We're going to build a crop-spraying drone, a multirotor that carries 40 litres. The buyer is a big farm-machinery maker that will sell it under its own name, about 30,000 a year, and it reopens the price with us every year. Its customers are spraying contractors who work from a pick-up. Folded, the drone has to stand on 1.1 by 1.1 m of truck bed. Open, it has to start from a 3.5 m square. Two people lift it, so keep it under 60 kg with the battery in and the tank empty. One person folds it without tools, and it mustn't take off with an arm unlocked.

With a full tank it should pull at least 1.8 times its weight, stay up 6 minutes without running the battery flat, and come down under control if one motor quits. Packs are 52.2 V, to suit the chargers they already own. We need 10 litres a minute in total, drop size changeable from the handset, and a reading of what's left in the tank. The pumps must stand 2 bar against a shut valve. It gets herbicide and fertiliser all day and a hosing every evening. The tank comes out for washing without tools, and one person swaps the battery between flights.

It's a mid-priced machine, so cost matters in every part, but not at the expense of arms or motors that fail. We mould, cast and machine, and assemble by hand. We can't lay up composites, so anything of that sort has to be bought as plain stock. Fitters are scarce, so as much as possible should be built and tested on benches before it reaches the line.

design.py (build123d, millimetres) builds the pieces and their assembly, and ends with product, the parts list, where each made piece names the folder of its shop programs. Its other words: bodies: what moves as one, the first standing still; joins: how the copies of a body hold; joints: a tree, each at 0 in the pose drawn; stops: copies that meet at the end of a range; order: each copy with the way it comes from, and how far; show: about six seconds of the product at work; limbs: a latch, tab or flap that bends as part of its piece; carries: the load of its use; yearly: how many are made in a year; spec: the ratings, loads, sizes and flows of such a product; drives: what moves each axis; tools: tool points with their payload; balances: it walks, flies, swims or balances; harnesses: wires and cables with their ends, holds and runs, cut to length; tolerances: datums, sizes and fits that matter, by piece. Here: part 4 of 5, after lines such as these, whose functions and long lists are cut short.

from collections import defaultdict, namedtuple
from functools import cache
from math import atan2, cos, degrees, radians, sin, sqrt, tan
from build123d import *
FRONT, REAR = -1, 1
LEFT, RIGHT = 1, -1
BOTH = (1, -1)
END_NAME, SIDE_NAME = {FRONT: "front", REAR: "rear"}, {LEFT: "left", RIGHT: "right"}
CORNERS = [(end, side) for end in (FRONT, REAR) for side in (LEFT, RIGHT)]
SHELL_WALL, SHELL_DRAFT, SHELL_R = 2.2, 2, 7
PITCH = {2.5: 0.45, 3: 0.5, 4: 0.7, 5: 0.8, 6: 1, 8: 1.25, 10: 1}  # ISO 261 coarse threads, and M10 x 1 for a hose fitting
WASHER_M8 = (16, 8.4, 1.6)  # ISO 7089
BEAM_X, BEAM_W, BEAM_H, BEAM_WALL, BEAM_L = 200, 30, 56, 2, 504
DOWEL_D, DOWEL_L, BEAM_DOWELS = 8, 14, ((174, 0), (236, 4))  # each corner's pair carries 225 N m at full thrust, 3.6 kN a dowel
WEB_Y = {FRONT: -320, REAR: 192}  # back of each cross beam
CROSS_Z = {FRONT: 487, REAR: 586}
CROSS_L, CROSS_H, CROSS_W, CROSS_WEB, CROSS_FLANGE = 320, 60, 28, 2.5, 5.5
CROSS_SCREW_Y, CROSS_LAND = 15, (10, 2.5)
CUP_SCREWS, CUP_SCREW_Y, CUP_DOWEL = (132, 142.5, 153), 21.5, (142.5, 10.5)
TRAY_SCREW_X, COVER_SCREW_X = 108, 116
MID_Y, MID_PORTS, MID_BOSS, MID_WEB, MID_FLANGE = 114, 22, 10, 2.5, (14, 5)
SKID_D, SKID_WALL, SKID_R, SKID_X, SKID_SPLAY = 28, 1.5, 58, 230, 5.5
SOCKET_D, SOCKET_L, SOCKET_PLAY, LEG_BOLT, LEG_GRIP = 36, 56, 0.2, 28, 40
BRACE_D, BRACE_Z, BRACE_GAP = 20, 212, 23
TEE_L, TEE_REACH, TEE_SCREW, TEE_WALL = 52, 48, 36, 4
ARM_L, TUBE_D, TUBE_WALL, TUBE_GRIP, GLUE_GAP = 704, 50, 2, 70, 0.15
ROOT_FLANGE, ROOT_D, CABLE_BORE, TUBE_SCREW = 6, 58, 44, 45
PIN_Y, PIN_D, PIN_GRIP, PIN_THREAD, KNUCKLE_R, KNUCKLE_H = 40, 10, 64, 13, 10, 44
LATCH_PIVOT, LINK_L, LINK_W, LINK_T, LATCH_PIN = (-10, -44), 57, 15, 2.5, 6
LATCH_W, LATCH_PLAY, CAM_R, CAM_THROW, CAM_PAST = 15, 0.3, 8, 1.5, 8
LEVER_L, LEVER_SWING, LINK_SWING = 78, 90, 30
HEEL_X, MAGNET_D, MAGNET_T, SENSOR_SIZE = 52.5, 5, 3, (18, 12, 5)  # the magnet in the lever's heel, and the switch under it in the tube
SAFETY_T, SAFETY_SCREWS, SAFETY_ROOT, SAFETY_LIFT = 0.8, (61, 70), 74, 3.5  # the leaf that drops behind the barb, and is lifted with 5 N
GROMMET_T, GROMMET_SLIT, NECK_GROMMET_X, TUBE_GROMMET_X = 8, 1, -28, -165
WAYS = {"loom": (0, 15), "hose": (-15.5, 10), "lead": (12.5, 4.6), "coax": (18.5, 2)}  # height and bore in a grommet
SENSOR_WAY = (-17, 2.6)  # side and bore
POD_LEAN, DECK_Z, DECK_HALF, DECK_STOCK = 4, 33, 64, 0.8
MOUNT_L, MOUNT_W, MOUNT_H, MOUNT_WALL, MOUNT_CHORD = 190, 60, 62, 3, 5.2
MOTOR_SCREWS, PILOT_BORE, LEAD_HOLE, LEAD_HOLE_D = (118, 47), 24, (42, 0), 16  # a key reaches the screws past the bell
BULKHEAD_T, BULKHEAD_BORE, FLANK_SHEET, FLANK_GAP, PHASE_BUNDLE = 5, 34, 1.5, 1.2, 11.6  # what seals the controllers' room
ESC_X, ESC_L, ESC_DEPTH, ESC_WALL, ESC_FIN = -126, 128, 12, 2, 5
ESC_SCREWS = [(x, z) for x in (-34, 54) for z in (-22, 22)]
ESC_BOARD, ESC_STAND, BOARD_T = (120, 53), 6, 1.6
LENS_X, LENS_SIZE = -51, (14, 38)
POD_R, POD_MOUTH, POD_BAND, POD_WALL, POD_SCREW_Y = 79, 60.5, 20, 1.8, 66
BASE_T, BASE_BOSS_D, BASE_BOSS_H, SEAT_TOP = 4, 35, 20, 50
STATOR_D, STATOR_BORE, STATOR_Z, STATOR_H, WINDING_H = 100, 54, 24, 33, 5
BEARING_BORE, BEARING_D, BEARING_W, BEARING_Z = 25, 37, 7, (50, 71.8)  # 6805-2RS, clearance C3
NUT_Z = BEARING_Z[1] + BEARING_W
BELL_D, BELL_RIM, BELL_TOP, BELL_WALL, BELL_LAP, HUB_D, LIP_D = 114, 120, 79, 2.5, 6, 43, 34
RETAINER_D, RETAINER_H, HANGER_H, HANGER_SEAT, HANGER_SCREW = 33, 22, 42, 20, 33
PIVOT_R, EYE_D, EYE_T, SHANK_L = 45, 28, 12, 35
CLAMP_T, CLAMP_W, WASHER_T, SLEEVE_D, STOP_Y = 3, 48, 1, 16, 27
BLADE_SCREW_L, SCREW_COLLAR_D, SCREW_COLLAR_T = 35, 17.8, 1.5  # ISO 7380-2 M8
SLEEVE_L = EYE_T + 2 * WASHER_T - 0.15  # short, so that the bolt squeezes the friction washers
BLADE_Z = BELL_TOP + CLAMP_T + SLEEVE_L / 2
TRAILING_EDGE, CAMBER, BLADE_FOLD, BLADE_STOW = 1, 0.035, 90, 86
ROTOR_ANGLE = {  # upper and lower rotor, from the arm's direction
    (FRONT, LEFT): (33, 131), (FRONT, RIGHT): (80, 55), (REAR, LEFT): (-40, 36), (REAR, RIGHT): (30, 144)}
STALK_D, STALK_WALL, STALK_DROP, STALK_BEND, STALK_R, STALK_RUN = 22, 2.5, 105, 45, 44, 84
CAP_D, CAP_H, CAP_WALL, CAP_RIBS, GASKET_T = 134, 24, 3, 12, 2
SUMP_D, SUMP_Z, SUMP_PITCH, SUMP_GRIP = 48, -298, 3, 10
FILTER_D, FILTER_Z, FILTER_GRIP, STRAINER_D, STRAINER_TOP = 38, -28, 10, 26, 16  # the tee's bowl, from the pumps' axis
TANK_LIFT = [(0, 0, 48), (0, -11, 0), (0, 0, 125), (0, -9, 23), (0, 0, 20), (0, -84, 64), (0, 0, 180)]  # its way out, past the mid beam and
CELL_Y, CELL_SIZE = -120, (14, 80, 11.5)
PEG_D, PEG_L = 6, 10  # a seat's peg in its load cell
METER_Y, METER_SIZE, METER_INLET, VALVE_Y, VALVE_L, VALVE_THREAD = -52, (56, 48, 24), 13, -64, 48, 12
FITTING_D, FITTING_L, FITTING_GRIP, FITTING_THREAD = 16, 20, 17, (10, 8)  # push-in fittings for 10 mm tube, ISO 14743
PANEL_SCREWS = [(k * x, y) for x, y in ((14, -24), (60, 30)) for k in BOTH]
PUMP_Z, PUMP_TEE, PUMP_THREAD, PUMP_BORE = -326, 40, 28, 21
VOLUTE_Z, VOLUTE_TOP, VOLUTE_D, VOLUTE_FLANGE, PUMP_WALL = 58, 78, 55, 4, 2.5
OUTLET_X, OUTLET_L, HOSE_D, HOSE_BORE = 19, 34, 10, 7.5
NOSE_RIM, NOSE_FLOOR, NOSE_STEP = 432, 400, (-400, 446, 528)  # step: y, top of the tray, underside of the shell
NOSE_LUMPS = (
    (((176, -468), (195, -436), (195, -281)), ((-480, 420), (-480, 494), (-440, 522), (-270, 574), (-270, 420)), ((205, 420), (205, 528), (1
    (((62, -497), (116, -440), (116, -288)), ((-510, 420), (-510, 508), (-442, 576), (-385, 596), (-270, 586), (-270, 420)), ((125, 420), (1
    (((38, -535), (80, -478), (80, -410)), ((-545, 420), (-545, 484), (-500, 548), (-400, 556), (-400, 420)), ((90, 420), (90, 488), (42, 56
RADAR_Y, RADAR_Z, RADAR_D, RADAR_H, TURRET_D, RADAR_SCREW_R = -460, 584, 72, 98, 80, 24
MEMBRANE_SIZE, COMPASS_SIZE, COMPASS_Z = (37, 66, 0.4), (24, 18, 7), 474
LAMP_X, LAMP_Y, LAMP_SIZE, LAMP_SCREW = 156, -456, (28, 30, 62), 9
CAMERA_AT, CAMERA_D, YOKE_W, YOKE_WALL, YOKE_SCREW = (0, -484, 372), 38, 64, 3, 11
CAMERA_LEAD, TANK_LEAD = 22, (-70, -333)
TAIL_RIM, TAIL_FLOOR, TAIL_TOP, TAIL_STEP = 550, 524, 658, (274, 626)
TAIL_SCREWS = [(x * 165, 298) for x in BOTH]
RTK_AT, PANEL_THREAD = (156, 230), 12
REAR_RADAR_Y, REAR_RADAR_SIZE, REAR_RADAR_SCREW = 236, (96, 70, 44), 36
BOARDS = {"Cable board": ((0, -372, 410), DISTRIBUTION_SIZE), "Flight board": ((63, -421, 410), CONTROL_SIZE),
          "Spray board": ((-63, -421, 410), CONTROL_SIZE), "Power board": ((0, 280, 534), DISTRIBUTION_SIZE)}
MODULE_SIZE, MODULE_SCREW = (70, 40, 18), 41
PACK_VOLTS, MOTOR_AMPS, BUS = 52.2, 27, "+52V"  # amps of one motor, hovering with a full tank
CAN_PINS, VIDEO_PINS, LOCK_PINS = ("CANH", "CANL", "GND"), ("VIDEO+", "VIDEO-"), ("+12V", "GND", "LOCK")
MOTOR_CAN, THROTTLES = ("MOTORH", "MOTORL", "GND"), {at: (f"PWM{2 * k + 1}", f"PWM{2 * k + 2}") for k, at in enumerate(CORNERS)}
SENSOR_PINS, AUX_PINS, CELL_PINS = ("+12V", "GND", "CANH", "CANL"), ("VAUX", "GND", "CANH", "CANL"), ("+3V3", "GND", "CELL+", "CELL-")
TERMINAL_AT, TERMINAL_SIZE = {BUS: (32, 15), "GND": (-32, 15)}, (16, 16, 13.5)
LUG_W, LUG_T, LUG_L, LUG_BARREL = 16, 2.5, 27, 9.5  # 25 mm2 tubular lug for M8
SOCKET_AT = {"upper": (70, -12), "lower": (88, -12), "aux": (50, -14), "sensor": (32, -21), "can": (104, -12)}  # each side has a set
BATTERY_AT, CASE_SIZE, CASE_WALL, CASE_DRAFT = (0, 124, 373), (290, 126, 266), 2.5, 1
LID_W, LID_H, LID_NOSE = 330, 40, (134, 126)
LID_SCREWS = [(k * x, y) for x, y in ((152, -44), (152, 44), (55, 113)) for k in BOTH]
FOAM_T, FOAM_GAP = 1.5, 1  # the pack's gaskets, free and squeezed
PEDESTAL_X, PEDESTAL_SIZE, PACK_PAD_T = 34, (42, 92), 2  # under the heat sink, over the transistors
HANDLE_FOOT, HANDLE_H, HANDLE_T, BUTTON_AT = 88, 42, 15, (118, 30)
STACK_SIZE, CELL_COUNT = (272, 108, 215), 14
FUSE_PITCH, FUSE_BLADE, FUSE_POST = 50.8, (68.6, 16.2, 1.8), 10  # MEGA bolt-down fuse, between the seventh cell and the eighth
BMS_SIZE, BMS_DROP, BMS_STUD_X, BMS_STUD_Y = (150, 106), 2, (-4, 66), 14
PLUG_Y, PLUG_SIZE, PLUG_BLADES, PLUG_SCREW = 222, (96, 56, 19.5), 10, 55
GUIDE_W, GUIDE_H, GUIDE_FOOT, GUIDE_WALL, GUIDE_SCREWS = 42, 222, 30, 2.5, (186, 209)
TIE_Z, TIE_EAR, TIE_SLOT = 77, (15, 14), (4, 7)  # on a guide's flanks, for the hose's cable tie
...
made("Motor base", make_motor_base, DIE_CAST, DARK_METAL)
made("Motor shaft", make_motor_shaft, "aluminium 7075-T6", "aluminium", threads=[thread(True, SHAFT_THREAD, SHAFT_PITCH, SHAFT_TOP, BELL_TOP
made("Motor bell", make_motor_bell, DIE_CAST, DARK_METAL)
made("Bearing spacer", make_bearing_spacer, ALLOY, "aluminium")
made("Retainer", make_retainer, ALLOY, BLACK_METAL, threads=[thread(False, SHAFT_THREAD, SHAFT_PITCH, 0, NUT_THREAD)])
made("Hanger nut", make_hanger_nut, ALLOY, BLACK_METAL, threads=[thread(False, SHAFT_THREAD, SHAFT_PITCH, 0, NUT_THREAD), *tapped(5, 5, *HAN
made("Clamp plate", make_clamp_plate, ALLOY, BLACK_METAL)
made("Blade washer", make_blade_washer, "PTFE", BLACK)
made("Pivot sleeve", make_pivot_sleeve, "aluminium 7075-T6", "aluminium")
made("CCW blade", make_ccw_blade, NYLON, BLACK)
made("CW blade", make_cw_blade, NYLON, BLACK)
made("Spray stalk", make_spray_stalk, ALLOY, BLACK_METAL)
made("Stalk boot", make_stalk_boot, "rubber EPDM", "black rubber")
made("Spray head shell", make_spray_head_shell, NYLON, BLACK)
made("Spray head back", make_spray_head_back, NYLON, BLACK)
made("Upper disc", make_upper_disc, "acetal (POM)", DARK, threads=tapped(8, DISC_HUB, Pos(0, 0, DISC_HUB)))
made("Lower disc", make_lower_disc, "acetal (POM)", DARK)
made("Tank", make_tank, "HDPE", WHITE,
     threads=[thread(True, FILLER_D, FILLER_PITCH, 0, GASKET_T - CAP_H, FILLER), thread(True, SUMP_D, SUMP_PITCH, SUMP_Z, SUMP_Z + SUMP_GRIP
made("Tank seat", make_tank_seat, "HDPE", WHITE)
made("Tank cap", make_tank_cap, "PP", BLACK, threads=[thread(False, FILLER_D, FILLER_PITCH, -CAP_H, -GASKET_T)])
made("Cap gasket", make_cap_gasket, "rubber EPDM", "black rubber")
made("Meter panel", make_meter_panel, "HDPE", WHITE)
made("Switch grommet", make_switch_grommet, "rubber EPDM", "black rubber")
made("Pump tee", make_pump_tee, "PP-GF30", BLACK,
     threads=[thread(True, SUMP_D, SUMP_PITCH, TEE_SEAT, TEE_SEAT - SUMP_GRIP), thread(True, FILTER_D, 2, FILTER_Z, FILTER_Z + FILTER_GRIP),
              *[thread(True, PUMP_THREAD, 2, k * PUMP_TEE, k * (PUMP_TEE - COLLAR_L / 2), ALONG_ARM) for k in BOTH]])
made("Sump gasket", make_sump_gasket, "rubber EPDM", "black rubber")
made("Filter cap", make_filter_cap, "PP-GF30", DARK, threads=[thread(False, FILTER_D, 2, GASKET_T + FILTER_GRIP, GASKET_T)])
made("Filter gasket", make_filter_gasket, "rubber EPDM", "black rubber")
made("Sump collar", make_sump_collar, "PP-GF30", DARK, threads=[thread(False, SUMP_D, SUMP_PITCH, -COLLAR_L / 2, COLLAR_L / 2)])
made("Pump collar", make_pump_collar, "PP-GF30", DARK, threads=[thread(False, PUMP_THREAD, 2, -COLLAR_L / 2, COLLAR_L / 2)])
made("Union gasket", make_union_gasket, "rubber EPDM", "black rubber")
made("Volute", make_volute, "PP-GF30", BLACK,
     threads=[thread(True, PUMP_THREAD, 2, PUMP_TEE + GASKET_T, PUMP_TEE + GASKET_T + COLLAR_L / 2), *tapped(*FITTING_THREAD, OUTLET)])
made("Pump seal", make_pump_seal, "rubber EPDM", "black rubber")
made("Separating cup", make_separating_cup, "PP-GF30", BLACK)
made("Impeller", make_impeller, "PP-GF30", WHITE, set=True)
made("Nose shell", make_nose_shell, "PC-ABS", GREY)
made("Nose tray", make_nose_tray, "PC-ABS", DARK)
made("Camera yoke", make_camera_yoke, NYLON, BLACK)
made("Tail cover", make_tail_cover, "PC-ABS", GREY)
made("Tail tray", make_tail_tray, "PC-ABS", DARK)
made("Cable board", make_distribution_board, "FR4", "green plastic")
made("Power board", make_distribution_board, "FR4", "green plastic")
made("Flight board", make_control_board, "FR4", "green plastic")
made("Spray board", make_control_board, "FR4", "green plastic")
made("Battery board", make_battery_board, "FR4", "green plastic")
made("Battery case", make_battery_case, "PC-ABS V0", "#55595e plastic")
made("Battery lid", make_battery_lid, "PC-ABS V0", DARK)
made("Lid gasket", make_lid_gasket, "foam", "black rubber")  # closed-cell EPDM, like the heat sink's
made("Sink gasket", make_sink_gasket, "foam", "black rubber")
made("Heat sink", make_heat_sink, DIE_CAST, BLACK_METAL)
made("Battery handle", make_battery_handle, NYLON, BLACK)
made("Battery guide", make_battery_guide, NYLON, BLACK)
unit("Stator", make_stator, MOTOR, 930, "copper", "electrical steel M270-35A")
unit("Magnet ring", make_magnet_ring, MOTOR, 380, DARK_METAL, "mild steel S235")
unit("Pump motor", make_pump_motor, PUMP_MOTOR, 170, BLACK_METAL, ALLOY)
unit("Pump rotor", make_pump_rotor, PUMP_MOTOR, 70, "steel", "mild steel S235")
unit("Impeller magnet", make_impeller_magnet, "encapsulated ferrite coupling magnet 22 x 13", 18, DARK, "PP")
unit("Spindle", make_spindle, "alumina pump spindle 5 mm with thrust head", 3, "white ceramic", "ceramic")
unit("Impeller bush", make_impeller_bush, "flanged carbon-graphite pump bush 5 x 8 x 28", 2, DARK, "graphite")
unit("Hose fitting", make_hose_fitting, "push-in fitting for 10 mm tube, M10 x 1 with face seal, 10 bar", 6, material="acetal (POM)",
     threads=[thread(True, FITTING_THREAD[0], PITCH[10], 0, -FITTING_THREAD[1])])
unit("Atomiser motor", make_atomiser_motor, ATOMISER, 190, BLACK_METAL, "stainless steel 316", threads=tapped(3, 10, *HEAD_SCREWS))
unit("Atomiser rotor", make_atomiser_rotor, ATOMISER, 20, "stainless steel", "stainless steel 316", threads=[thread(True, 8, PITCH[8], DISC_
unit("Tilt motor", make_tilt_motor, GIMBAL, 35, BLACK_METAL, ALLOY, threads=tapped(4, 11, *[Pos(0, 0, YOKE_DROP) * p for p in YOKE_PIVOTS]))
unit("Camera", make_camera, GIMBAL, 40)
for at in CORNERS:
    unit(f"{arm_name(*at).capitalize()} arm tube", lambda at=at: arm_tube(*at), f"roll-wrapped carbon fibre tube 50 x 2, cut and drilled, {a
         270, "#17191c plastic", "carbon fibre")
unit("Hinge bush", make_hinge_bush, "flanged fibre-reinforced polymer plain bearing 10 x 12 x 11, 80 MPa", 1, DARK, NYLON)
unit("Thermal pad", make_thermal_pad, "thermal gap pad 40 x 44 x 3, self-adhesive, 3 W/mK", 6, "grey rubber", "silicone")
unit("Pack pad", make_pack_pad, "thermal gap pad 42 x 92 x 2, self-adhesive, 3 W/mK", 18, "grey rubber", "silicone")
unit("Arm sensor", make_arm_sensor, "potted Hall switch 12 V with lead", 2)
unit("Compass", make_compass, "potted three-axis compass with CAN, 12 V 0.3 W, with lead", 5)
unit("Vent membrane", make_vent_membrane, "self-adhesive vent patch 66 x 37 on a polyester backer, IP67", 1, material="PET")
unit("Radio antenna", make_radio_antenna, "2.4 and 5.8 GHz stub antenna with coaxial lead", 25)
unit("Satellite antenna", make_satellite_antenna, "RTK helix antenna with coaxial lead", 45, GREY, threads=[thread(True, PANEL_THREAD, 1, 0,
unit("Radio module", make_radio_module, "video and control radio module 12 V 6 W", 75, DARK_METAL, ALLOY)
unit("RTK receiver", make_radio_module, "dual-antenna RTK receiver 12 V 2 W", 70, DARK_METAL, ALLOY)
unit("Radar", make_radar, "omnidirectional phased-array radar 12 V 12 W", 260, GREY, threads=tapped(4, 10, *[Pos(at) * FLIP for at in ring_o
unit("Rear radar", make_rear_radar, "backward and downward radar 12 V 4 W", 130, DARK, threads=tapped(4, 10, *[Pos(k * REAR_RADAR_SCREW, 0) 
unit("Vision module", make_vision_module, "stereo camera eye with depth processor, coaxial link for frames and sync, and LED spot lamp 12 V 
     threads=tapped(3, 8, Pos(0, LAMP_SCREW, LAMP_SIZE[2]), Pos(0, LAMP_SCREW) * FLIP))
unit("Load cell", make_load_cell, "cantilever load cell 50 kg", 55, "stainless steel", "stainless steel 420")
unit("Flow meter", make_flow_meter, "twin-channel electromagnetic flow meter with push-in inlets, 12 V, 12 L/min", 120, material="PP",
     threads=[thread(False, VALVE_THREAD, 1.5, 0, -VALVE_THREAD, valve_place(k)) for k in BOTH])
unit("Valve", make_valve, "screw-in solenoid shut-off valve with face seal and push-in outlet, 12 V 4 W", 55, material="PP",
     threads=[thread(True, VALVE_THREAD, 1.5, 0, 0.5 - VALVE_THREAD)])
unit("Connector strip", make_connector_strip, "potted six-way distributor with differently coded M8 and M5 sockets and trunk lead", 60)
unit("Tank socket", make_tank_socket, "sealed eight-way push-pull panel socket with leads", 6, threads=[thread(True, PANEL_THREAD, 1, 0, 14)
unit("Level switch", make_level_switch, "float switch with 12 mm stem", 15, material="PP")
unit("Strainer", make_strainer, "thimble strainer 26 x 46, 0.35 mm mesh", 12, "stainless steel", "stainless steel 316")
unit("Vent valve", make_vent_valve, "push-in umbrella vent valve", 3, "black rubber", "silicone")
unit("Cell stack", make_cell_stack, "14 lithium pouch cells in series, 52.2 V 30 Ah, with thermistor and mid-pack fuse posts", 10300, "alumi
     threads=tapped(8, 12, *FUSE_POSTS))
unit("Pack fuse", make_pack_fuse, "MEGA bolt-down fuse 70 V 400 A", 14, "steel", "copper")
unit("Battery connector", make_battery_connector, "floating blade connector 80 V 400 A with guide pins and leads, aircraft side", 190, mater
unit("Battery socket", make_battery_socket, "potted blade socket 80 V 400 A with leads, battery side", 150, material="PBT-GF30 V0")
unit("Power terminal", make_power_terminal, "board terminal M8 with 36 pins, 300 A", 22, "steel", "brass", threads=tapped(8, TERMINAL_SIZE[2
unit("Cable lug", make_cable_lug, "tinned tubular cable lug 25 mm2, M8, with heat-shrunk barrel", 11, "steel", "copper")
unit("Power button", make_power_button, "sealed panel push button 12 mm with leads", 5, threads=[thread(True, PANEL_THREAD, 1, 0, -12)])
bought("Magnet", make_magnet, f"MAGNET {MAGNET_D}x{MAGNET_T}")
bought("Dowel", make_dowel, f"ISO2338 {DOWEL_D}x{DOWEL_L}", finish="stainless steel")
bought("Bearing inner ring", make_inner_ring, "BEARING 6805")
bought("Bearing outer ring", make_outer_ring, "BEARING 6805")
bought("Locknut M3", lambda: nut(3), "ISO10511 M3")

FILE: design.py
bought("Locknut M4", lambda: nut(4), "ISO10511 M4")
bought("Locknut M6", lambda: nut(6), "ISO7040 M6")
bought("Locknut M8", lambda: nut(8), "ISO7040 M8")
bought("Jam nut M8", lambda: nut(8, 4), "ISO4035 M8")
bought("Washer M8", lambda: plain_ring(*WASHER_M8), "ISO7089 M8")
bought("Panel nut", lambda: nut(PANEL_THREAD), "ISO4035 M12x1")
bought("Button screw M8x35", make_blade_screw, "button head screw with collar, ISO 7380-2 M8x35", finish="stainless steel", material="stainless steel 304",
       threads=[thread(True, 8, PITCH[8], 0, -BLADE_SCREW_L)])


def standard(kind, article, shape):
    """Lists a size of screw or rivet when it is first asked for, and gives its name."""
    def named(d, length):
        name = f"{kind}{d}x{length}"
        if name not in PIECES:
            bought(name, lambda: shape(d, length), f"{article}{d}x{length}", finish="stainless steel")
        return name
    return named


CAP = standard("Cap screw M", "ISO4762 M", cap_screw)
BUTTON = standard("Button screw M", "ISO7380 M", button_screw)
SET = standard("Set screw M", "ISO4026 M", set_screw)
TAPPING = standard("Tapping screw ", "TAPPING ", tapping_screw)
RIVET = standard("Rivet ", "RIVET ", rivet)


# ---------------------------------------------------------------- assembly, in the order of the work

PLACES, LUGS, BODIES = defaultdict(list), defaultdict(list), defaultdict(list, frame=[])
JOINS, JOINTS, LIMBS, STOPS, DRIVES = [], [], [], [], []
Arm = namedtuple("Arm", "name grommets lead_grommets boards motors sensor payload")
Motor = namedtuple("Motor", "stator ring bell")

class Bench:
    """The steps by which one group is put together."""

    def __init__(self, name=None, body="frame"):
        self.name, self.body, self.steps = name, body, []

    def put(self, piece, place, come=(0, 0, 1), travel=60, body=None, **joined):
        """Adds a copy, which comes from a direction of its own place; press=, glue= and so on name what it is joined to."""
        PLACES[piece].append(place)
        copy = f"{piece}-{len(PLACES[piece])}"
        BODIES[body or self.body].append(copy)
        JOINS.extend([copy, other, how] for how, other in joined.items())
        self.steps.append({"put": [copy], "from": way(place, *come), "travel": travel})
        return copy

    def screws(self, piece, places):
        return [self.put(piece, place) for place in places]

    def bolt(self, d, length, grip, place):
        self.put(CAP(d, length), place)
        self.put(f"Locknut M{d}", place * Pos(0, 0, -grip) * FLIP, travel=20)

    def dowels(self, places, *through):
        """Each is pressed in until only its chamfer stands out."""
        for place in places:
            dowel = self.put("Dowel", place * Pos(0, 0, 1 - DOWEL_L), travel=DOWEL_L)
            JOINS.extend([dowel, copy, "press"] for copy in through)

    def mount(self, group, come, travel):
        self.steps += [{"group": group.name, "steps": group.steps}, {"put": ["@" + group.name], "from": come, "travel": travel}]


def hinge(name, on, place, **words):
    JOINTS.append({"name": name, "type": "hinge", "on": on, "moves": name, "at": place.position, "axis": way(place, z=1), **words})


def driven(name, on, place, by, rated, peak, rpm, **words):
    hinge(name, on, place, **words)
    DRIVES.append({"joint": name, "by": by, "rated": rated, "peak": peak, "speed": 6 * rpm})


def stop(joint, at, *between):
    STOPS.append({"joint": joint, "at": at, "between": between})


def build_frame(line):
    corners, holders = {}, {}
    for side in BOTH:
        skid = line if side == LEFT else Bench("right skid")
        skid.put("Skid", skid_place(side))
        for end in BOTH:
            skid.put("Tee shell", tee_place(end, side), (0, 1, 0), 30)
            skid.put("Tee back", tee_place(end, side), (0, -1, 0), 30)
            skid.bolt(4, 45, SKID_D + 2 * TEE_WALL, tee_place(end, side) * tee_screw_places()[0])
            if side == LEFT:
                line.put("Brace", brace_place(end), (-1, 0, 0))
    line.mount(skid, -X, 60)
    for end, side in CORNERS:
        line.bolt(4, 35, BRACE_D + 2 * TEE_WALL, tee_place(end, side) * tee_screw_places()[1])
        corners[end, side] = line.put(f"{arm_name(end, side).capitalize()} corner", corner_place(end, side), way(skid_place(side) * leg_top(end), z=1), 80)
        line.bolt(6, 50, LEG_GRIP, leg_bolt_place(end, side))
    for side in BOTH:
        beam = line.put(f"{SIDE_NAME[side].capitalize()} beam", FRAME * Pos(side * BEAM_X, 0, 0), (-side, 0, 0))
        line.screws("Beam spacer", beam_spacer_places(side))
        line.screws(CAP(6, 12), beam_bolt_places(FRONT, side) + beam_bolt_places(REAR, side))
        for end in BOTH:
            line.dowels(beam_dowel_places(end, side), corners[end, side], beam)
    line.put("Mid beam", FRAME * Pos(0, MID_Y, 0))
    line.screws(CAP(5, 45), mid_screw_places(LEFT) + mid_screw_places(RIGHT))
    for end in (FRONT, REAR):
        beam = line.put("Cross beam", cross_place(end), (0, -1, 0), 40)
        for side in BOTH:
            line.dowels(cup_places(end, side, *CUP_DOWEL), corners[end, side], beam)
        line.screws(CAP(5, 10), cross_screw_places(end, LEFT) + cross_screw_places(end, RIGHT))
    for side in BOTH:
        line.put("Battery guide", facing((side * (BEAM_X - BEAM_W / 2), *BATTERY_AT[1:]), X * -side, Y * -side))
        line.screws(TAPPING(4.8, 50), guide_screw_places(side))
        line.put("Load cell", side_cell_place(side))
        line.screws(CAP(4, 10), [side_cell_place(side) * p for p in CELL_SCREWS])
    line.put("Load cell", REAR_CELL)
    line.screws(CAP(4, 10), [REAR_CELL * p for p in CELL_SCREWS])
    for end, side in CORNERS:
        foot, jaw = holder_place(end, side)
        holder = line.put(f"{END_NAME[end].capitalize()} holder", foot, (1, 0, 0))
        line.screws(BUTTON(4, 8), [foot * p for p in holder_screw_places(end)])
        holders[end, side] = line.put("Holder liner", foot * jaw, travel=25, glue=holder)
    return corners, holders


def build_motor(arm, name, deck, hub, up):
    """Built, balanced and run on its own bench; four screws hold it on the arm."""
    bench = Bench(f"{name}'s motor", arm.body)
    base = bench.put("Motor base", deck)
    bench.put("Motor shaft", deck, (0, 0, -1), 100, press=base)
    stator = bench.put("Stator", deck, travel=90, glue=base)
    rotor = Bench(f"{name}'s bell", name)
    bell = rotor.put("Motor bell", hub)
    ring = rotor.put("Magnet ring", hub, (0, 0, -1), glue=bell)
    for z in BEARING_Z:
        if z > BEARING_Z[0]:
            rotor.put("Bearing spacer", hub * Pos(0, 0, z - SPACER_L), body=arm.body)
        rotor.put("Bearing outer ring", hub * Pos(0, 0, z), press=bell)
        rotor.put("Bearing inner ring", hub * Pos(0, 0, z), body=arm.body)
        rotor.steps[-2]["put"] += rotor.steps.pop()["put"]
    bench.mount(rotor, way(deck, z=1), 80)
    bench.put("Retainer" if up > 0 else "Hanger nut", deck * Pos(0, 0, NUT_Z))
    arm.mount(bench, way(deck, z=1), 20)
    for at in grid(*MOTOR_SCREWS):
        arm.put(CAP(5, 12), deck * Pos(*at, BASE_T), travel=15)
    return Motor(stator, ring, bell)


def build_propeller(line, name, hub, up, hand, bell):
    """Pressed together and balanced as one unit, which two screws hold on the bell."""
    bench = Bench(f"{name}'s propeller", name)
    plate, sleeves = bench.put("Clamp plate", hub * Pos(0, 0, BELL_TOP)), []
    pivots = [hub * Rot(0, 0, turn) * Pos(PIVOT_R, 0, BLADE_Z) for turn in (0, 180)]
    for letter, pivot in zip("AB", pivots):
        joint, upright = f"{name} blade {letter}", pivot * Rot(90 - 90 * up, 0, 0)
        sleeves.append(bench.put("Pivot sleeve", pivot * Pos(0, 0, -SLEEVE_L / 2), press=plate))
        washer = bench.put("Blade washer", pivot * Pos(0, 0, -(SLEEVE_L + EYE_T) / 4 - WASHER_T / 2))
        wing = bench.put("CCW blade" if hand > 0 else "CW blade", upright, (0, 0, up), 30, joint)
        bench.put("Blade washer", pivot * Pos(0, 0, (SLEEVE_L + EYE_T) / 4 - WASHER_T / 2))
        hinge(joint, name, upright, range=[-BLADE_FOLD, BLADE_FOLD], holds_by=[washer, wing])
        for k in BOTH:
            stop(joint, k * BLADE_FOLD, wing, bell)
    plate = bench.put("Clamp plate", hub * Pos(0, 0, BLADE_Z + SLEEVE_L / 2))
    JOINS.extend([plate, copy, "press"] for copy in sleeves)
    line.mount(bench, way(hub, z=1), 50)
    for pivot in pivots:
        line.put("Button screw M8x35", pivot * Pos(0, 0, SLEEVE_L / 2 + CLAMP_T), body=name)


def blades_stowed(end, side, up):
    """The hub across its arm and both blades along it; the rear lower ones trail outward while the arms swing."""
    name = f"{arm_name(end, side)} {'upper' if up > 0 else 'lower'} rotor"
    fold = -BLADE_STOW if (end, up) == (REAR, -1) else BLADE_STOW
    return {name: up * end * side * (90 - ROTOR_ANGLE[end, side][up < 0]), f"{name} blade A": fold, f"{name} blade B": -fold}


def blades_tucked(ajar):
    """Between the folded arms the rear lower blades interleave with the front upper ones, of which the outer is shut last."""
    folds = {}
    for side, (inner, outer) in zip(BOTH, ("AB", "BA")):
        front, rear = f"{arm_name(FRONT, side)} upper rotor blade", f"{arm_name(REAR, side)} lower rotor blade"
        folds |= {f"{front} {outer}": side * (ajar - BLADE_STOW), f"{rear} {inner}": -side * BLADE_FOLD, f"{rear} {outer}": side * BLADE_FOLD}
    return folds


def build_spray_head(line, name, hanger):
    arm, disc = f"{name} arm", f"{name} disc"
    bench, head = Bench(f"{name} spray head", arm), hanger * HEAD_ON_STALK
    stalk = bench.put("Spray stalk", hanger)
    bench.put("Stalk boot", hanger * Pos(0, 0, HANGER_H - HANGER_SEAT), (0, 0, -1), 90, press=stalk)
    bench.put("Spray head back", head, (0, -1, 0))
    motor = bench.put("Atomiser motor", head, (0, 1, 0))
    rotor = bench.put("Atomiser rotor", head, body=disc)
    bench.steps[-2]["put"] += bench.steps.pop()["put"]
    bench.put("Spray head shell", head, (0, 1, 0))
    bench.screws(BUTTON(3, 8), [head * p for p in HEAD_SCREWS])
    bench.screws(CAP(2.5, 5), [head * p for p in NECK_SCREWS])
    upper = bench.put("Upper disc", head * Pos(0, 0, DISC_Z), (0, 0, -1), body=disc)
    bench.put("Lower disc", head * Pos(0, 0, DISC_Z), (0, 0, -1), body=disc, weld=upper)  # ultrasonic, at the teeth
    line.mount(bench, way(hanger, z=1), 40)
    driven(disc, arm, head * FLIP, [motor, rotor], 0.17, 0.3, 12000)  # 6 L/min brought to the teeth's speed takes 0.16 N m
    return motor


def build_latch(line, end, side, corner, tube, anvil):
    """Gives the pair that holds the arm spread, and the latch's joints when it is open."""
    name, joint, top = arm_name(end, side), hinge_place(end, side), -end * side
    link, lever, leaf = f"{name} link", f"{name} lever", f"{name} catch"
    latch, grip = Bench(f"{name} latch", link), LATCH_W + LATCH_PLAY + 2 * LINK_T
    cam = latch.put("Latch lever", joint * Pos(CAM_PIN), body=lever)
    latch.put("Magnet", joint * Pos(CAM_PIN) * HEEL * Pos(0, 0, -MAGNET_T), body=lever, glue=cam)
    plates = [latch.put("Latch link", joint * Pos(*LATCH_PIVOT, k * (grip - LINK_T) / 2 - LINK_T / 2), (0, 0, k)) for k in BOTH]
    latch.put(RIVET(LATCH_PIN, grip), joint * Pos(*CAM_PIN, grip / 2))
    line.mount(latch, way(joint * Rot(0, 0, -25), x=1), 30)
    line.put(RIVET(LATCH_PIN, grip), joint * Pos(*LATCH_PIVOT, grip / 2), travel=30, body=link)
    catch = line.put("Safety catch", joint * shelf_place(top) * Pos(0, 0, (top - 1) * SAFETY_T / 2), (0, 0, top), body=f"{name} arm")
    for place in safety_screw_places(top):
        line.put(BUTTON(3, 6), joint * place * Pos(0, 0, SAFETY_T), body=f"{name} arm")
    root = joint * shelf_place(top) * Pos(SAFETY_ROOT, 0, top * SAFETY_T / 2)
    LIMBS.append({"name": leaf, "of": catch, "box": [(SAFETY_ROOT, -30, -1), (2 * SAFETY_ROOT, 10, 2)], "at": root.position, "axis": way(root, y=-top),
                  "range": [0, SAFETY_LIFT]})
    hinge(link, "frame", joint * Pos(LATCH_PIVOT) * FLIP, range=[0, LINK_SWING], after={leaf: SAFETY_LIFT, lever: LEVER_SWING}, holds_by=[cam, anvil])
    hinge(lever, link, joint * Pos(CAM_PIN) * FLIP, range=[0, LEVER_SWING], after={leaf: SAFETY_LIFT}, holds_by=[cam, anvil])
    stop(link, LINK_SWING, plates[0], corner)
    stop(lever, 0, cam, tube)
    stop(lever, LEVER_SWING, cam, plates[0])
    return [cam, anvil], {leaf: SAFETY_LIFT, lever: LEVER_SWING, link: LINK_SWING}


def build_controller(arm, name, rim, lens):
    cover = Bench(f"{name}'s controller housing", arm.body)
    housing = cover.put("Controller housing", rim)
    cover.put(lens, rim * Pos(LENS_X, 0, ESC_DEPTH), glue=housing)
    cover.put("Thermal pad", rim * Pos(0, 0, ESC_STAND + BOARD_T), (0, 0, -1), glue=housing)
    arm.mount(cover, way(rim, z=1), 30)
    for at in ESC_SCREWS:
        arm.put(CAP(3, 12), rim * Pos(*at, ESC_DEPTH), travel=20)


def build_arm(line, end, side, corner, holder, before):
    """The arm gets its motors, loom and controllers on the bench. before: what must be folded before this arm can be."""
    name, joint, mount_at = arm_name(end, side), hinge_place(end, side), mount_place(end, side)
    arm, top = f"{name} arm", -end * side
    bench = Bench(arm, arm)
    root = bench.put("Root sleeve", joint)
    for k in BOTH:
        bench.put("Hinge bush", joint * facing((0, PIN_Y, k * KNUCKLE_H / 2), Z * k), press=root)
    bench.put("Jam nut M8", joint * ANVIL_SEAT)
    anvil = bench.put("Latch screw", joint * ANVIL)
    tube = bench.put(f"{name.capitalize()} arm tube", joint * Pos(ROOT_FLANGE, 0, 0), (1, 0, 0), 130, glue=root)
    sensor = bench.put("Arm sensor", joint * SENSOR, glue=tube)
    bench.steps[-1] = {"put": [sensor], "path": [way(joint, y=12), way(joint, x=-130)]}
    outer = bench.put("Tube grommet", mount_at * Pos(TUBE_GROMMET_X, 0, 0) * ALONG_ARM, press=tube)
    mount = bench.put("Motor mount", mount_at, (1, 0, 0), 90, glue=tube)
    bench.screws(BUTTON(5, 8), [joint * p for p in ROOT_SCREWS] + [mount_at * p for p in MOUNT_SCREWS])
    rotors = {1: f"{name} upper rotor", -1: f"{name} lower rotor"}
    decks = {up: mount_at * deck_place(up) for up in BOTH}
    hubs = {up: decks[up] * Rot(0, 0, up * ROTOR_ANGLE[end, side][up < 0]) for up in BOTH}
    seals = {up: bench.put("Lead grommet", decks[up] * Pos(LEAD_HOLE), press=mount) for up in BOTH}
    motors = {up: build_motor(bench, rotors[up], decks[up], hubs[up], up) for up in BOTH}
    boards = {}
    for up in BOTH:
        bench.put("Mount seal", mount_at * ACROSS_ARM * Pos(0, 0, -up * (MOUNT_W + FLANK_SHEET) / 2 - FLANK_SHEET / 2), (0, 0, -up), glue=mount)
        boards[up] = bench.put("Controller board", mount_at * controller_place(up), (0, 0, -1))
    for up in BOTH:
        build_controller(bench, rotors[up], mount_at * esc_place(up), "Red lens" if end == FRONT else "Green lens")

    inner = line.put("Neck grommet", neck_place(end, side) * Pos(NECK_GROMMET_X, 0, 0) * ALONG_ARM, press=corner)
    line.mount(bench, way(joint, x=1), 40)
    pin = joint * facing((0, PIN_Y, 0), Z * top)
    line.put("Hinge pin", pin * Pos(0, 0, PIN_GRIP / 2), travel=90)
    line.put("Washer M8", pin * Pos(0, 0, -PIN_GRIP / 2) * FLIP, travel=20)
    line.put("Locknut M8", pin * Pos(0, 0, -PIN_GRIP / 2 - WASHER_M8[2]) * FLIP, travel=20)
    latched, unlatched = build_latch(line, end, side, corner, tube, anvil)

    stowed = before | unlatched
    for up, deck in decks.items():
        hand = up * end * side
        line.put("Upper pod shell" if up > 0 else "Lower pod shell", deck * Pos(0, 0, -DECK_Z), travel=160, body=arm)
        for k in BOTH:
            line.put(BUTTON(3, 6), deck * Pos(0, k * POD_SCREW_Y, BASE_T + 2), body=arm)
        driven(rotors[up], arm, deck * Rot(90 - 90 * up * hand, 0, 0), [motors[up].stator, motors[up].ring], 9, 17, 2100)
        build_propeller(line, rotors[up], hubs[up], up, hand, motors[up].bell)
        stowed |= blades_stowed(end, side, up)

    # The stalk turns freely in the tight hanger nut, and is pointed before three set screws lock it
    nut_at = decks[-1] * Pos(0, 0, NUT_Z)
    hanger = nut_at * Pos(0, 0, HANGER_SEAT)
    payload = line.put("Radio antenna", hanger, body=arm) if end == FRONT else build_spray_head(line, name, hanger)
    for at in HANGER_SCREWS:
        line.put(SET(5, 6), nut_at * at * Pos(0, 0, 6 - (RETAINER_D - STALK_D) / 2), travel=10, body=arm)
    hinge(arm, "frame", joint * Pos(0, PIN_Y), range=[0, fold_angle(end)], after=stowed, holds_by=latched)
    stop(arm, 0, root, corner)
    stop(arm, fold_angle(end), tube, holder)
    return Arm(name, (inner, outer), seals, boards, motors, sensor, payload), {**stowed, arm: fold_angle(end)}


def put_board(bench, name):
    middle, size = BOARDS[name]
    bench.put(name, Pos(middle))
    bench.screws(TAPPING(2.9, 9.5), [Pos(middle) * Pos(*at, BOARD_T) for at in board_holes(size)])
    put_terminals(bench, name, Pos(middle))


def put_terminals(bench, name, board):
    for at, turn in TERMINALS.get(name, ()):
        terminal = bench.put("Power terminal", board * Pos(*at, BOARD_T), solder=f"{name}-1")
        seat = board * Pos(*at, BOARD_T + TERMINAL_SIZE[2]) * Rot(0, 0, turn)
        LUGS[name].append((terminal, bench.put("Cable lug", seat), seat * facing((LUG_L, 0, LUG_BARREL / 2), X)))
        bench.put(BUTTON(8, 12), seat * Pos(0, 0, LUG_T))


def flange_screws(end, x, up):
    return [seat * Pos(0, 0, SHELL_WALL) for seat, _ in flange_wells(end, x, up)]


def module_place(end):
    return facing((0, WEB_Y[end] + end * CROSS_WEB, CROSS_Z[end]), Y * end, X)


def build_nose(line):
    line.put("Radio module", module_place(FRONT))
    line.screws(BUTTON(4, 8), [module_place(FRONT) * Pos(k * MODULE_SCREW, 0, 3) for k in BOTH])
    tray_bench, yoke = Bench("nose tray"), Pos(CAMERA_AT) * Pos(0, 0, YOKE_DROP)
    tray_bench.put("Nose tray", Pos())
    tray_bench.put("Tank socket", Pos(*TANK_LEAD, NOSE_FLOOR), (0, 0, -1))
    tray_bench.put("Panel nut", Pos(*TANK_LEAD, NOSE_FLOOR + SHELL_WALL), travel=20)
    for name in ("Cable board", "Flight board", "Spray board"):
        put_board(tray_bench, name)
    for k in BOTH:
        tray_bench.put("Vision module", Pos(k * LAMP_X, LAMP_Y, NOSE_RIM))
        tray_bench.put(BUTTON(3, 8), Pos(k * LAMP_X, LAMP_Y + LAMP_SCREW, NOSE_RIM - SHELL_WALL) * FLIP)
    tray_bench.put("Camera yoke", yoke, (0, 0, -1))
    tray_bench.screws(TAPPING(2.9, 9.5), [yoke * Pos(k * YOKE_SCREW, 0, -YOKE_WALL) * FLIP for k in BOTH])
    motor = tray_bench.put("Tilt motor", Pos(CAMERA_AT), (0, 0, -1))
    camera = tray_bench.put("Camera", Pos(CAMERA_AT), body="camera tilt")
    tray_bench.steps[-2]["put"] += tray_bench.steps.pop()["put"]
    tray_bench.screws(BUTTON(4, 8), [yoke * p for p in YOKE_PIVOTS])
    driven("camera tilt", "frame", facing(CAMERA_AT, X), [motor, camera], 0.03, 0.06, 15, range=[-20, 90])
    line.mount(tray_bench, -Z, 100)
    line.screws(BUTTON(4, 8), flange_screws(FRONT, TRAY_SCREW_X, -1))


def build_tail(line):
    line.put("RTK receiver", module_place(REAR))
    line.screws(BUTTON(4, 8), [module_place(REAR) * Pos(k * MODULE_SCREW, 0, 3) for k in BOTH])
    line.put("Battery connector", CONNECTOR)
    line.screws(CAP(4, 8), [CONNECTOR * Pos(k * PLUG_SCREW, WEB_Y[REAR] + CROSS_SCREW_Y - PLUG_Y, 4) for k in BOTH])
    tray_bench = Bench("tail tray")
    tray_bench.put("Tail tray", Pos())
    put_board(tray_bench, "Power board")
    tray_bench.put("Rear radar", Pos(0, REAR_RADAR_Y, TAIL_FLOOR), (0, 0, -1))
    tray_bench.screws(BUTTON(4, 8), [Pos(k * REAR_RADAR_SCREW, REAR_RADAR_Y, TAIL_FLOOR + SHELL_WALL) for k in BOTH])
    line.mount(tray_bench, Y, 150)
    line.screws(BUTTON(4, 8), flange_screws(REAR, TRAY_SCREW_X, -1))


def close_shells(line):
    nose = Bench("nose shell")
    shell = nose.put("Nose shell", Pos())
    nose.put("Radar", Pos(0, RADAR_Y, RADAR_Z))
    nose.screws(BUTTON(4, 8), [Pos(0, RADAR_Y, RADAR_Z - SHELL_WALL) * Pos(at) * FLIP for at in ring_of(RADAR_SCREW_R, 3, 90)])
    nose.put("Compass", COMPASS, travel=15, glue=shell)
    for k in BOTH:
        nose.put("Vent membrane", Pos(0, 0, -SHELL_WALL / way(vent_place(k), z=1).Z) * vent_place(k) * FLIP, travel=15, glue=shell)
    line.mount(nose, Z, 100)
    line.screws(BUTTON(4, 8), flange_screws(FRONT, COVER_SCREW_X, 1))
    line.screws(BUTTON(3, 8), [Pos(k * LAMP_X, LAMP_Y + LAMP_SCREW, NOSE_RIM + LAMP_SIZE[2] + SHELL_WALL) for k in BOTH])
    tail = Bench("tail cover")
    tail.put("Tail cover", Pos())
    for k in BOTH:
        antenna = Pos(k * RTK_AT[0], RTK_AT[1], TAIL_TOP)
        tail.put("Satellite antenna", antenna)
        tail.put("Panel nut", antenna * Pos(0, 0, -SHELL_WALL) * FLIP, travel=20)
    line.mount(tail, Z, 110)
    line.screws(BUTTON(4, 8), flange_screws(REAR, COVER_SCREW_X, 1))
    for at in TAIL_SCREWS:
        line.put(TAPPING(2.9, 9.5), Pos(*at, TAIL_RIM + 2 + SHELL_WALL), travel=120)


def pump_place(side):
    return FRAME * Pos(0, 0, PUMP_Z) * Rot(0, 90 * side, 0)


def build_pump(bench, side):
    name, at = f"{SIDE_NAME[side]} pump", pump_place(side)
    bench.put("Pump collar", at * Pos(0, 0, PUMP_TEE + GASKET_T / 2))
    bench.put("Union gasket", at * Pos(0, 0, PUMP_TEE))
    bench.put("Volute", at)
    bench.put("Hose fitting", at * OUTLET)
    bench.put("Pump seal", at * Pos(0, 0, VOLUTE_TOP))
    wet = Bench(f"{name}'s wet end", name)
    impeller = wet.put("Impeller", at)
    magnet = wet.put("Impeller magnet", at * Pos(0, 0, COUPLING_Z), press=impeller)
    JOINS.append([impeller, magnet, "stake"])
    wet.put("Impeller bush", at * Pos(0, 0, THRUST_Z), (0, 0, -1), press=impeller)
    spindle = wet.put("Spindle", at, (0, 0, -1), body="frame")
    wet.put("Separating cup", at, body="frame", press=spindle)
    bench.mount(wet, way(at, z=1), 40)
    motor = bench.put("Pump motor", at)
    rotor = bench.put("Pump rotor", at, body=name, magnet=magnet)
    bench.steps[-2]["put"] += bench.steps.pop()["put"]
    for x, y in PUMP_SCREWS:
        bench.bolt(3, 16, MOTOR_Z + 3 - VOLUTE_TOP + VOLUTE_FLANGE - 0.011 * abs(y), at * Pos(x, y, MOTOR_Z + 3))
    driven(name, "frame", at, [motor, rotor], 0.08, 0.16, 9000)


def build_tank(line):
    bench, face = Bench("tank"), PANEL_FACE
    tank = bench.put("Tank", FRAME)
    bench.put("Meter panel", FRAME * PANEL, weld=tank)
    seats = [bench.put("Tank seat", cell * Pos(0, 0, CELL_SIZE[2]), (0, 0, -1), weld=tank) for cell in (side_cell_place(LEFT), side_cell_place(RIGHT), REAR_CELL)]
    seal = bench.put("Switch grommet", FRAME * LEVEL_SWITCH, press=tank)
    bench.put("Level switch", FRAME * LEVEL_SWITCH, press=seal)
    for piece, z in (("Sump collar", SUMP_Z - GASKET_T / 2), ("Sump gasket", SUMP_Z - GASKET_T), ("Pump tee", PUMP_Z), ("Strainer", PUMP_Z),
                     ("Filter gasket", PUMP_Z + FILTER_Z - GASKET_T), ("Filter cap", PUMP_Z + FILTER_Z - GASKET_T)):
        bench.put(piece, FRAME * Pos(0, 0, z), (0, 0, -1))
    for side in BOTH:
        build_pump(bench, side)
    bench.put("Cap gasket", FRAME * FILLER)
    lid, shut = Bench("tank cap"), FRAME * FILLER * Pos(0, 0, GASKET_T)
    cap = lid.put("Tank cap", shut)
    lid.put("Vent valve", shut, (0, 0, -1), snap=cap)
    bench.mount(lid, way(shut, z=1), 60)
    meter = Bench("flow meter")
    meter.put("Flow meter", face)
    meter.screws("Valve", [face * valve_place(-side) for side in BOTH])
    bench.mount(meter, way(face, z=1), 60)
    bench.put("Connector strip", face)
    bench.screws(TAPPING(2.9, 9.5), [face * Pos(*at, 3) for at in PANEL_SCREWS])
    line.steps += [{"group": bench.name, "steps": bench.steps}, {"put": ["@tank"], "path": [way(FRAME, z=PEG_L + 2), *TANK_LIFT]}]
    JOINS.extend([seat, f"Load cell-{k}", "rests"] for k, seat in enumerate(seats, 1))


def build_battery(line):
    bench, top = Bench("battery"), Bench("battery lid")
    case = bench.put("Battery case", Pos(BATTERY_AT))
    bench.put("Cell stack", Pos(BATTERY_AT) * Pos(0, 0, CASE_WALL), travel=280, glue=case)
    fuse = Pos(BATTERY_AT) * Pos(0, 0, CASE_WALL + STACK_SIZE[2] + FUSE_POST)
    bench.put("Pack fuse", fuse)
    bench.screws(BUTTON(8, 12), [fuse * Pos(k * FUSE_PITCH / 2, 0, FUSE_BLADE[2]) for k in BOTH])
    top.put("Battery lid", LID)
    top.put("Sink gasket", LID * Pos(0, 0, LID_H))
    sink = top.put("Heat sink", LID * Pos(0, 0, LID_H + FOAM_GAP))
    top.put("Battery handle", LID * Pos(0, 0, LID_H) * Rot(90, 0, 0), (0, 1, 0))
    top.screws(TAPPING(3.5, 13), [LID * Pos(k * HANDLE_FOOT, 0, LID_H - CASE_WALL) * FLIP for k in BOTH])
    top.put("Power button", LID * Pos(*BUTTON_AT, LID_H))
    top.put("Panel nut", LID * Pos(*BUTTON_AT, LID_H - CASE_WALL) * FLIP)
    top.put("Pack pad", BMS * Pos(PEDESTAL_X, 0, -PACK_PAD_T), glue=sink)
    top.put("Battery board", BMS)
    top.screws(CAP(3, 12), [BMS * Pos(*at, BOARD_T) for at in BMS_SCREWS])
    put_terminals(top, "Battery board", BMS)
    top.put("Battery socket", SOCKET)
    top.screws(TAPPING(2.9, 9.5), [SOCKET * Pos(k * PLUG_SCREW, 0, 3) for k in BOTH])
    bench.put("Lid gasket", LID * Pos(0, 0, -FOAM_GAP))
    bench.mount(top, Z, 40)
    bench.screws(TAPPING(2.9, 9.5), [LID * Pos(*at, SHELL_WALL) for at in LID_SCREWS])
    line.mount(bench, Z, 380)
    JOINS.extend([case, f"Battery guide-{k}", "snap"] for k in (1, 2))


COMPASS = Pos(0, NOSE_LUMPS[2][0][0][1], NOSE_RIM) * Rot(-SHELL_DRAFT, 0, 0) * facing((0, SHELL_WALL, COMPASS_Z - NOSE_RIM), Y, X)  # 170 from the nearest feed
CONNECTOR = Pos(0, PLUG_Y, CROSS_Z[REAR] + CROSS_H / 2)
LID = Pos(BATTERY_AT) * Pos(0, 0, CASE_SIZE[2] + FOAM_GAP)
BMS = LID * Pos(0, 0, LID_H - CASE_WALL - BMS_DROP) * FLIP
SOCKET = LID * Pos(0, SOCKET_Y, SOCKET_H) * FLIP
LINE, ARMS, FOLDED = Bench(), {}, {}
CORNER_COPIES, HOLDER_COPIES = build_frame(LINE)
for at in CORNERS:
    ARMS[at], FOLDED[at] = build_arm(LINE, *at, CORNER_COPIES[at], HOLDER_COPIES[at], FOLDED.get((FRONT, at[1]), blades_stowed(REAR, at[1], -1)))
build_nose(LINE)
build_tail(LINE)
build_tank(LINE)
close_shells(LINE)
build_battery(LINE)


# ---------------------------------------------------------------- wiring and hoses
# +52V   14 cells, 30 Ah, behind a 400 A fuse: 216 A hovering with a full tank, 620 A for seconds at full thrust.
#        The button has the battery board cut the pack's minus, which stops every drive.
#        One AWG4 pair runs from the connector to the power board (rear motors), one through the left beam to the cable board (front motors).
# VAUX   +52V behind a fuse for each outlet: flight board 20 W on 2 A, spray board and pumps 195 W on 6.3 A, each atomiser 250 W on 7 A.
# +12V   a converter on each board (100 V 1 A; cable and flight boards 85 V 3 A):
#        radars, radio, RTK receiver, eyes, camera, valves, flow meter, arm sensors, gate drivers, lamps.
#        The flight computer runs on from the cable board's +12V if its own fails.
# Rotor motors: a sensorless controller board each, behind a 60 A fuse, AWG10 on XT90 in the arm's loom, 77 A for seconds.
#        They have a screened 500 kbit/s CAN bus to themselves, and a PWM line each as its back-up. One controller of each arm reads its latch.
# Pumps, atomisers and camera tilt have their drivers inside and take supply and the second CAN bus. Valves, float and load cells: spray board.

HARNESSES = []
FREE = {  # free lengths of each harness in the order of its runs; left and right are alike unless named
    "front loom": (105, 635, 78, 90, 100, 95, 70, 100, 95), "rear loom": (115, 635, 72, 85, 100, 95, 67, 100, 95),
    **{f"{end} {motor} phases": (176,) for end in END_NAME.values() for motor in ("upper", "lower")},
    "front arm sensor": (432, 80), "rear arm sensor": (432, 80), "front antenna": (103, 102, 650, 305),
    "rear atomiser": (135, 95, 642, 582), "rear hose": (300, 230, 645, 517),
    "rear feed +52V": (86,), "rear feed GND": (91,), "front feed +52V": (215, 496, 170), "front feed GND": (235, 496, 265),
    "battery data": (90,), "CAN link": (165, 496, 155), "motor commands": (140,), "compass": (160,), "stereo link": (265,),
    "rear radar": (60,), "RTK receiver": (80,), "radar": (225,), "radio": (105,), "video": (120,), "camera": (90,), "satellite antenna": (145,),
    "flight board feed": (60,), "spray board feed": (60,), "left eye": (70,), "right eye": (205,),
    "load cell 1": (175, 220), "load cell 2": (165, 150), "load cell 3": (150, 202, 190, 145),
    "tank socket": (125,), "tank trunk": (350, 185), "float": (115, 100), "flow meter": (85,), "pump": (160,), "valve": (125,),
    "left pump hose": (320,), "right pump hose": (295,),
    "cells' minus 1": (135,), "cells' minus 2": (135,), "cells' plus 1": (220,), "cells' plus 2": (185,), "pack's minus 1": (88,), "pack's minus 2": (49,),
    "cell taps": (130,), "thermistor": (130,), "button": (165,), "pack data": (60,)}
COLOURS = {BUS: "red", "VAUX": "red", "+3V3": "red", "GND": "black", "PACK-": "black", "+12V": "orange", "CANH": "yellow", "CANL": "green", "CELL+": "green",
           "U": "red", "V": "yellow", "W": "blue", "VALVE1": "blue", "VALVE2": "violet", "VIDEO+": "blue", "MOTORH": "blue", "MOTORL": "grey"}
SIGNAL_AMPS, GH4 = 0.02, "JST GH 4"
HUB, TRAY = {FRONT: "Cable board", REAR: "Power board"}, {FRONT: "@nose tray", REAR: "@tail tray"}


def colour(net):
    return COLOURS.get(net.split(">")[-1], "white")


def outlet_pins(side):
    """From a distribution board's fused outlet to its load."""
    return (f"VAUX{1 + (side == RIGHT)}>VAUX", *AUX_PINS[1:])


class Harness:
    def __init__(self, name, after=None):
        self.lengths = list(FREE.get(name) or FREE[name.replace("left ", "").replace("right ", "")])
        self.parts = {"name": name, "ends": {}, "holds": {}, "runs": [], "wires": [], "cables": [], **({"after": after} if after else {})}
        HARNESSES.append(self.parts)

    def key(self, stop):
        """The name under which an end or a hold is listed."""
        kind = "hold" if "along" in stop else "end"
        listed = self.parts[kind + "s"]
        name = next((name for name, known in listed.items() if known is stop), f"{kind}{len(listed) + 1}")
        listed[name] = stop
        return name

    def run(self, *stops, **words):
        """Ends, holds and the points between them, in turn."""
        via = []
        for stop in stops:
            via.append(self.key(stop) if isinstance(stop, dict) else stop)
            if isinstance(stop, dict) and stop is not stops[-1]:
                via.append(self.lengths.pop(0))
        self.parts["runs"].append({"via": via, **words})
        self.ends = stops[0], stops[-1]
        return self

    def wire(self, net, a, pin_a, b, pin_b, size, amps=SIGNAL_AMPS):
        self.parts["wires"].append([net, f"{self.key(a)}.{pin_a}", f"{self.key(b)}.{pin_b}", f"{size} {colour(net)}", amps])

    def wires(self, nets, size, amps=SIGNAL_AMPS):
        """Pin to pin along the last run; the first two carry the current."""
        for pin, net in enumerate(nets, 1):
            self.wire(net, self.ends[0], pin, self.ends[1], pin, size, amps if pin < 3 else SIGNAL_AMPS)

    def cable(self, kind, d, nets=(), amps=SIGNAL_AMPS, skip=0):
        """The two cores that carry VAUX are heavier than the rest, to suit its fuse. skip: pins of the first end that another cable has."""
        heavy = " 0.75 mm2" if amps > 4 else " 0.5 mm2"
        cores = [[net, str(pin + skip), str(pin), colour(net) + heavy * (pin < 3 and "VAUX" in nets[0]), amps if pin < 3 else SIGNAL_AMPS] for pin, net in enumerate(nets, 1)]
        self.parts["cables"].append({"kind": kind, "d": d, "from": self.key(self.ends[0]), "to": self.key(self.ends[1]), **({"cores": cores} if cores else {})})

    def hose(self):
        self.cable("black PU hose", HOSE_D)


def socket(board, ref, **words):
    return {"board": board if board[-1].isdigit() else f"{board}-1", "ref": ref, "keyed": "label", **words}


def lug(board, k, **words):
    terminal, copy, place = LUGS[board][k]
    return {"on": terminal, "drawn": copy, "by": "ring M8", "at": place.position, "out": way(place, z=1), "mm2": 25, **words}


def hub_socket(end, side, name, **words):
    return socket(HUB[end], f"J{15 - 5 * side + list(SOCKET_AT).index(name)}", after=TRAY[end], **words)

def plug(copy, by, place, **words):
    """An end on a bought unit; the cable leaves along the z of the place."""
    return {"on": copy, "by": by, "at": place.position, "out": way(place, z=1), "row": way(place, x=1), "keyed": "label", **words}


def fitting(copy, mouth, **words):
    """A hose's end, pushed home to the stop."""
    return plug(copy, "fitting", mouth * Pos(0, 0, -FITTING_GRIP), **words)


def hold(at, along, **words):
    return {"at": at, "along": along, **words}


def down_the_arm(end, side, lane):
    """From the grommet in the corner to the one in the tube; the slack for folding lies in a wave between them."""
    z, neck, mount = WAYS[lane][0], neck_place(end, side), mount_place(end, side)
    inner, outer = ARMS[end, side].grommets
    wave = [spot(neck, 70 + 48 * k, 13 * (-1) ** k, z - 2) for k in range(10)] if lane == "coax" else [spot(neck, ARM_L / 2, 0, z)]
    return [hold(spot(neck, NECK_GROMMET_X, 0, z), way(neck, x=1), by=inner), *wave, hold(spot(mount, TUBE_GROMMET_X, 0, z), way(mount, x=1), by=outer)]


def wire_arm(end, side):
    arm, mount, neck = ARMS[end, side], mount_place(end, side), neck_place(end, side)
    hub = Pos(BOARDS[HUB[end]][0][:2]) * Pos(0, 0, CROSS_Z[end])
    loom, trunk = Harness(f"{arm.name} loom", arm.boards[-1]), down_the_arm(end, side, "loom")
    trunk[0]["after"] = f"@{arm.name} arm"
    fork = hold(spot(hub, side * 135, -20 if end == REAR else -2, 14 if end == REAR else -4), Vector(side, -0.6 * (end == REAR), 0))
    loom.run(fork, *trunk, cover="braid")
    can = hub_socket(end, side, "can")
    loom.run(can, fork)
    for up, motor in zip(BOTH, ("upper", "lower")):
        board, deck = arm.boards[up], mount * deck_place(up)
        feed, pads, command = hub_socket(end, side, motor), socket(board, "J1"), socket(board, "J3")
        loom.run(feed, fork).run(trunk[-1], spot(mount, -122, 3 * up, 5 * up), pads).run(trunk[-1], spot(mount, -120, 9 * up, -8 * up), command)
        loom.wire(f"{motor.upper()}{1 + (side == RIGHT)}>{BUS}", feed, 2, pads, 1, "AWG10 silicone", MOTOR_AMPS)
        loom.wire("GND", feed, 1, pads, 2, "AWG10 silicone", MOTOR_AMPS)
        loom.ends = can, command
        loom.cable("4x0.08 screened twisted-pair cable", 2.8, (*MOTOR_CAN, f"{THROTTLES[end, side][up < 0]}>PWM"), skip=4 * (up < 0))
        winding = plug(arm.motors[up].stator, "lead", deck * Pos(*LEAD_HOLE, STATOR_Z - WINDING_H) * FLIP)
        phases = Harness(f"{arm.name} {motor} phases", arm.boards[-1])
        phases.run(winding, spot(deck, *LEAD_HOLE, -4), spot(mount, 10, 14 * up, 8 * up), spot(mount, -55, 10 * up, 0), socket(board, "J2"))
        for pin, net in enumerate("UVW", 1):
            phases.wire(net, winding, pin, phases.ends[1], pin, "AWG10 silicone", 30)

    def ceiling(x, y, gap, copy):
        return hold((side * x, WEB_Y[end] + end * y, CROSS_Z[end] + CROSS_H / 2 - gap), X * side, by="tape", on=copy)

    lock = plug(arm.sensor, "lead", hinge_place(end, side) * SENSOR * facing((SENSOR_SIZE[0] / 2, TUBE_WALL + (SENSOR_SIZE[2] - TUBE_D) / 2, 0), X))
    passage = hold(spot(mount, TUBE_GROMMET_X, -end * side * SENSOR_WAY[0]), way(mount, x=1), by=arm.grommets[1])
    Harness(f"{arm.name} arm sensor", arm.boards[-1]).run(lock, passage, socket(arm.boards[end * side], "J4")).cable("3x0.08 cable", 2.4, LOCK_PINS)
    deck = mount * deck_place(-1)
    hanger = deck * Pos(0, 0, NUT_Z + HANGER_SEAT)
    if end == FRONT:
        Harness(f"{arm.name} antenna", arm.payload).run(
            plug("Radio module-1", "SMA", module_place(FRONT) * AERIAL_SOCKETS[side], fitted_in_place=True), ceiling(138, 34, 1, CORNER_COPIES[end, side]),
            *down_the_arm(end, side, "coax"),
            spot(mount, -40, 0, 12), spot(deck), plug(arm.payload, "lead", hanger * FLIP)).cable("coax", 1.8)
        return
    head, valve = hanger * HEAD_ON_STALK, PANEL_FACE * valve_place(-side) * Pos(0, 0, VALVE_L)
    stalk = lambda x: [spot(deck, x), spot(hanger, x), spot(hanger, x, 0, STALK_DROP - 20), spot(hanger * STALK_END, x, 0, 20 - STALK_RUN), spot(hanger * STALK_END, x, 0, -10)]
    Harness(f"{arm.name} atomiser", arm.payload).run(
        hub_socket(end, side, "aux", fitted_in_place=True), ceiling(140, 33, 2.3, CORNER_COPIES[end, side]), *down_the_arm(end, side, "lead"),
            spot(mount, -30, 0, 18), *stalk(5.5),
        plug(arm.payload, "lead", head * Pos(-17, 0, -22))).cable("4x0.14 flexible cable", 4.4, outlet_pins(side), 4.8)
    guide, back = f"Battery guide-{1 + (side == RIGHT)}", BATTERY_AT[1] + GUIDE_W / 2 + TIE_EAR[0] - HOSE_D / 2
    Harness(f"{arm.name} hose", arm.payload).run(
        fitting(f"Valve-{1 + (side == RIGHT)}", valve, after="@tank"), (side * 140, 85, 312), (side * 170, back, 345),
        hold((side * (BEAM_X - (BEAM_W + HOSE_D) / 2 - GUIDE_WALL), back, BATTERY_AT[2] + TIE_Z), Z, tie=guide), (side * 168, back + 2, 552), (side * 174, 190, 572),
        *down_the_arm(end, side, "hose"), spot(mount, -110, 0, -12), spot(mount, -42, 0, 4), *stalk(-2.5),
        fitting(arm.payload, head * HEAD_INLET)).hose()


def through_beam(x, d):
    """Along the floor of a side beam, under its bolts, from the rear; bedded in silicone at both mouths."""
    beam = "Left beam-1" if x > 0 else "Right beam-1"
    return [hold(spot(FRAME, x, k * (BEAM_L / 2 - 4), BEAM_WALL + (d - BEAM_H) / 2 + 0.3), way(FRAME, y=-1), by="glue", on=beam) for k in BOTH]
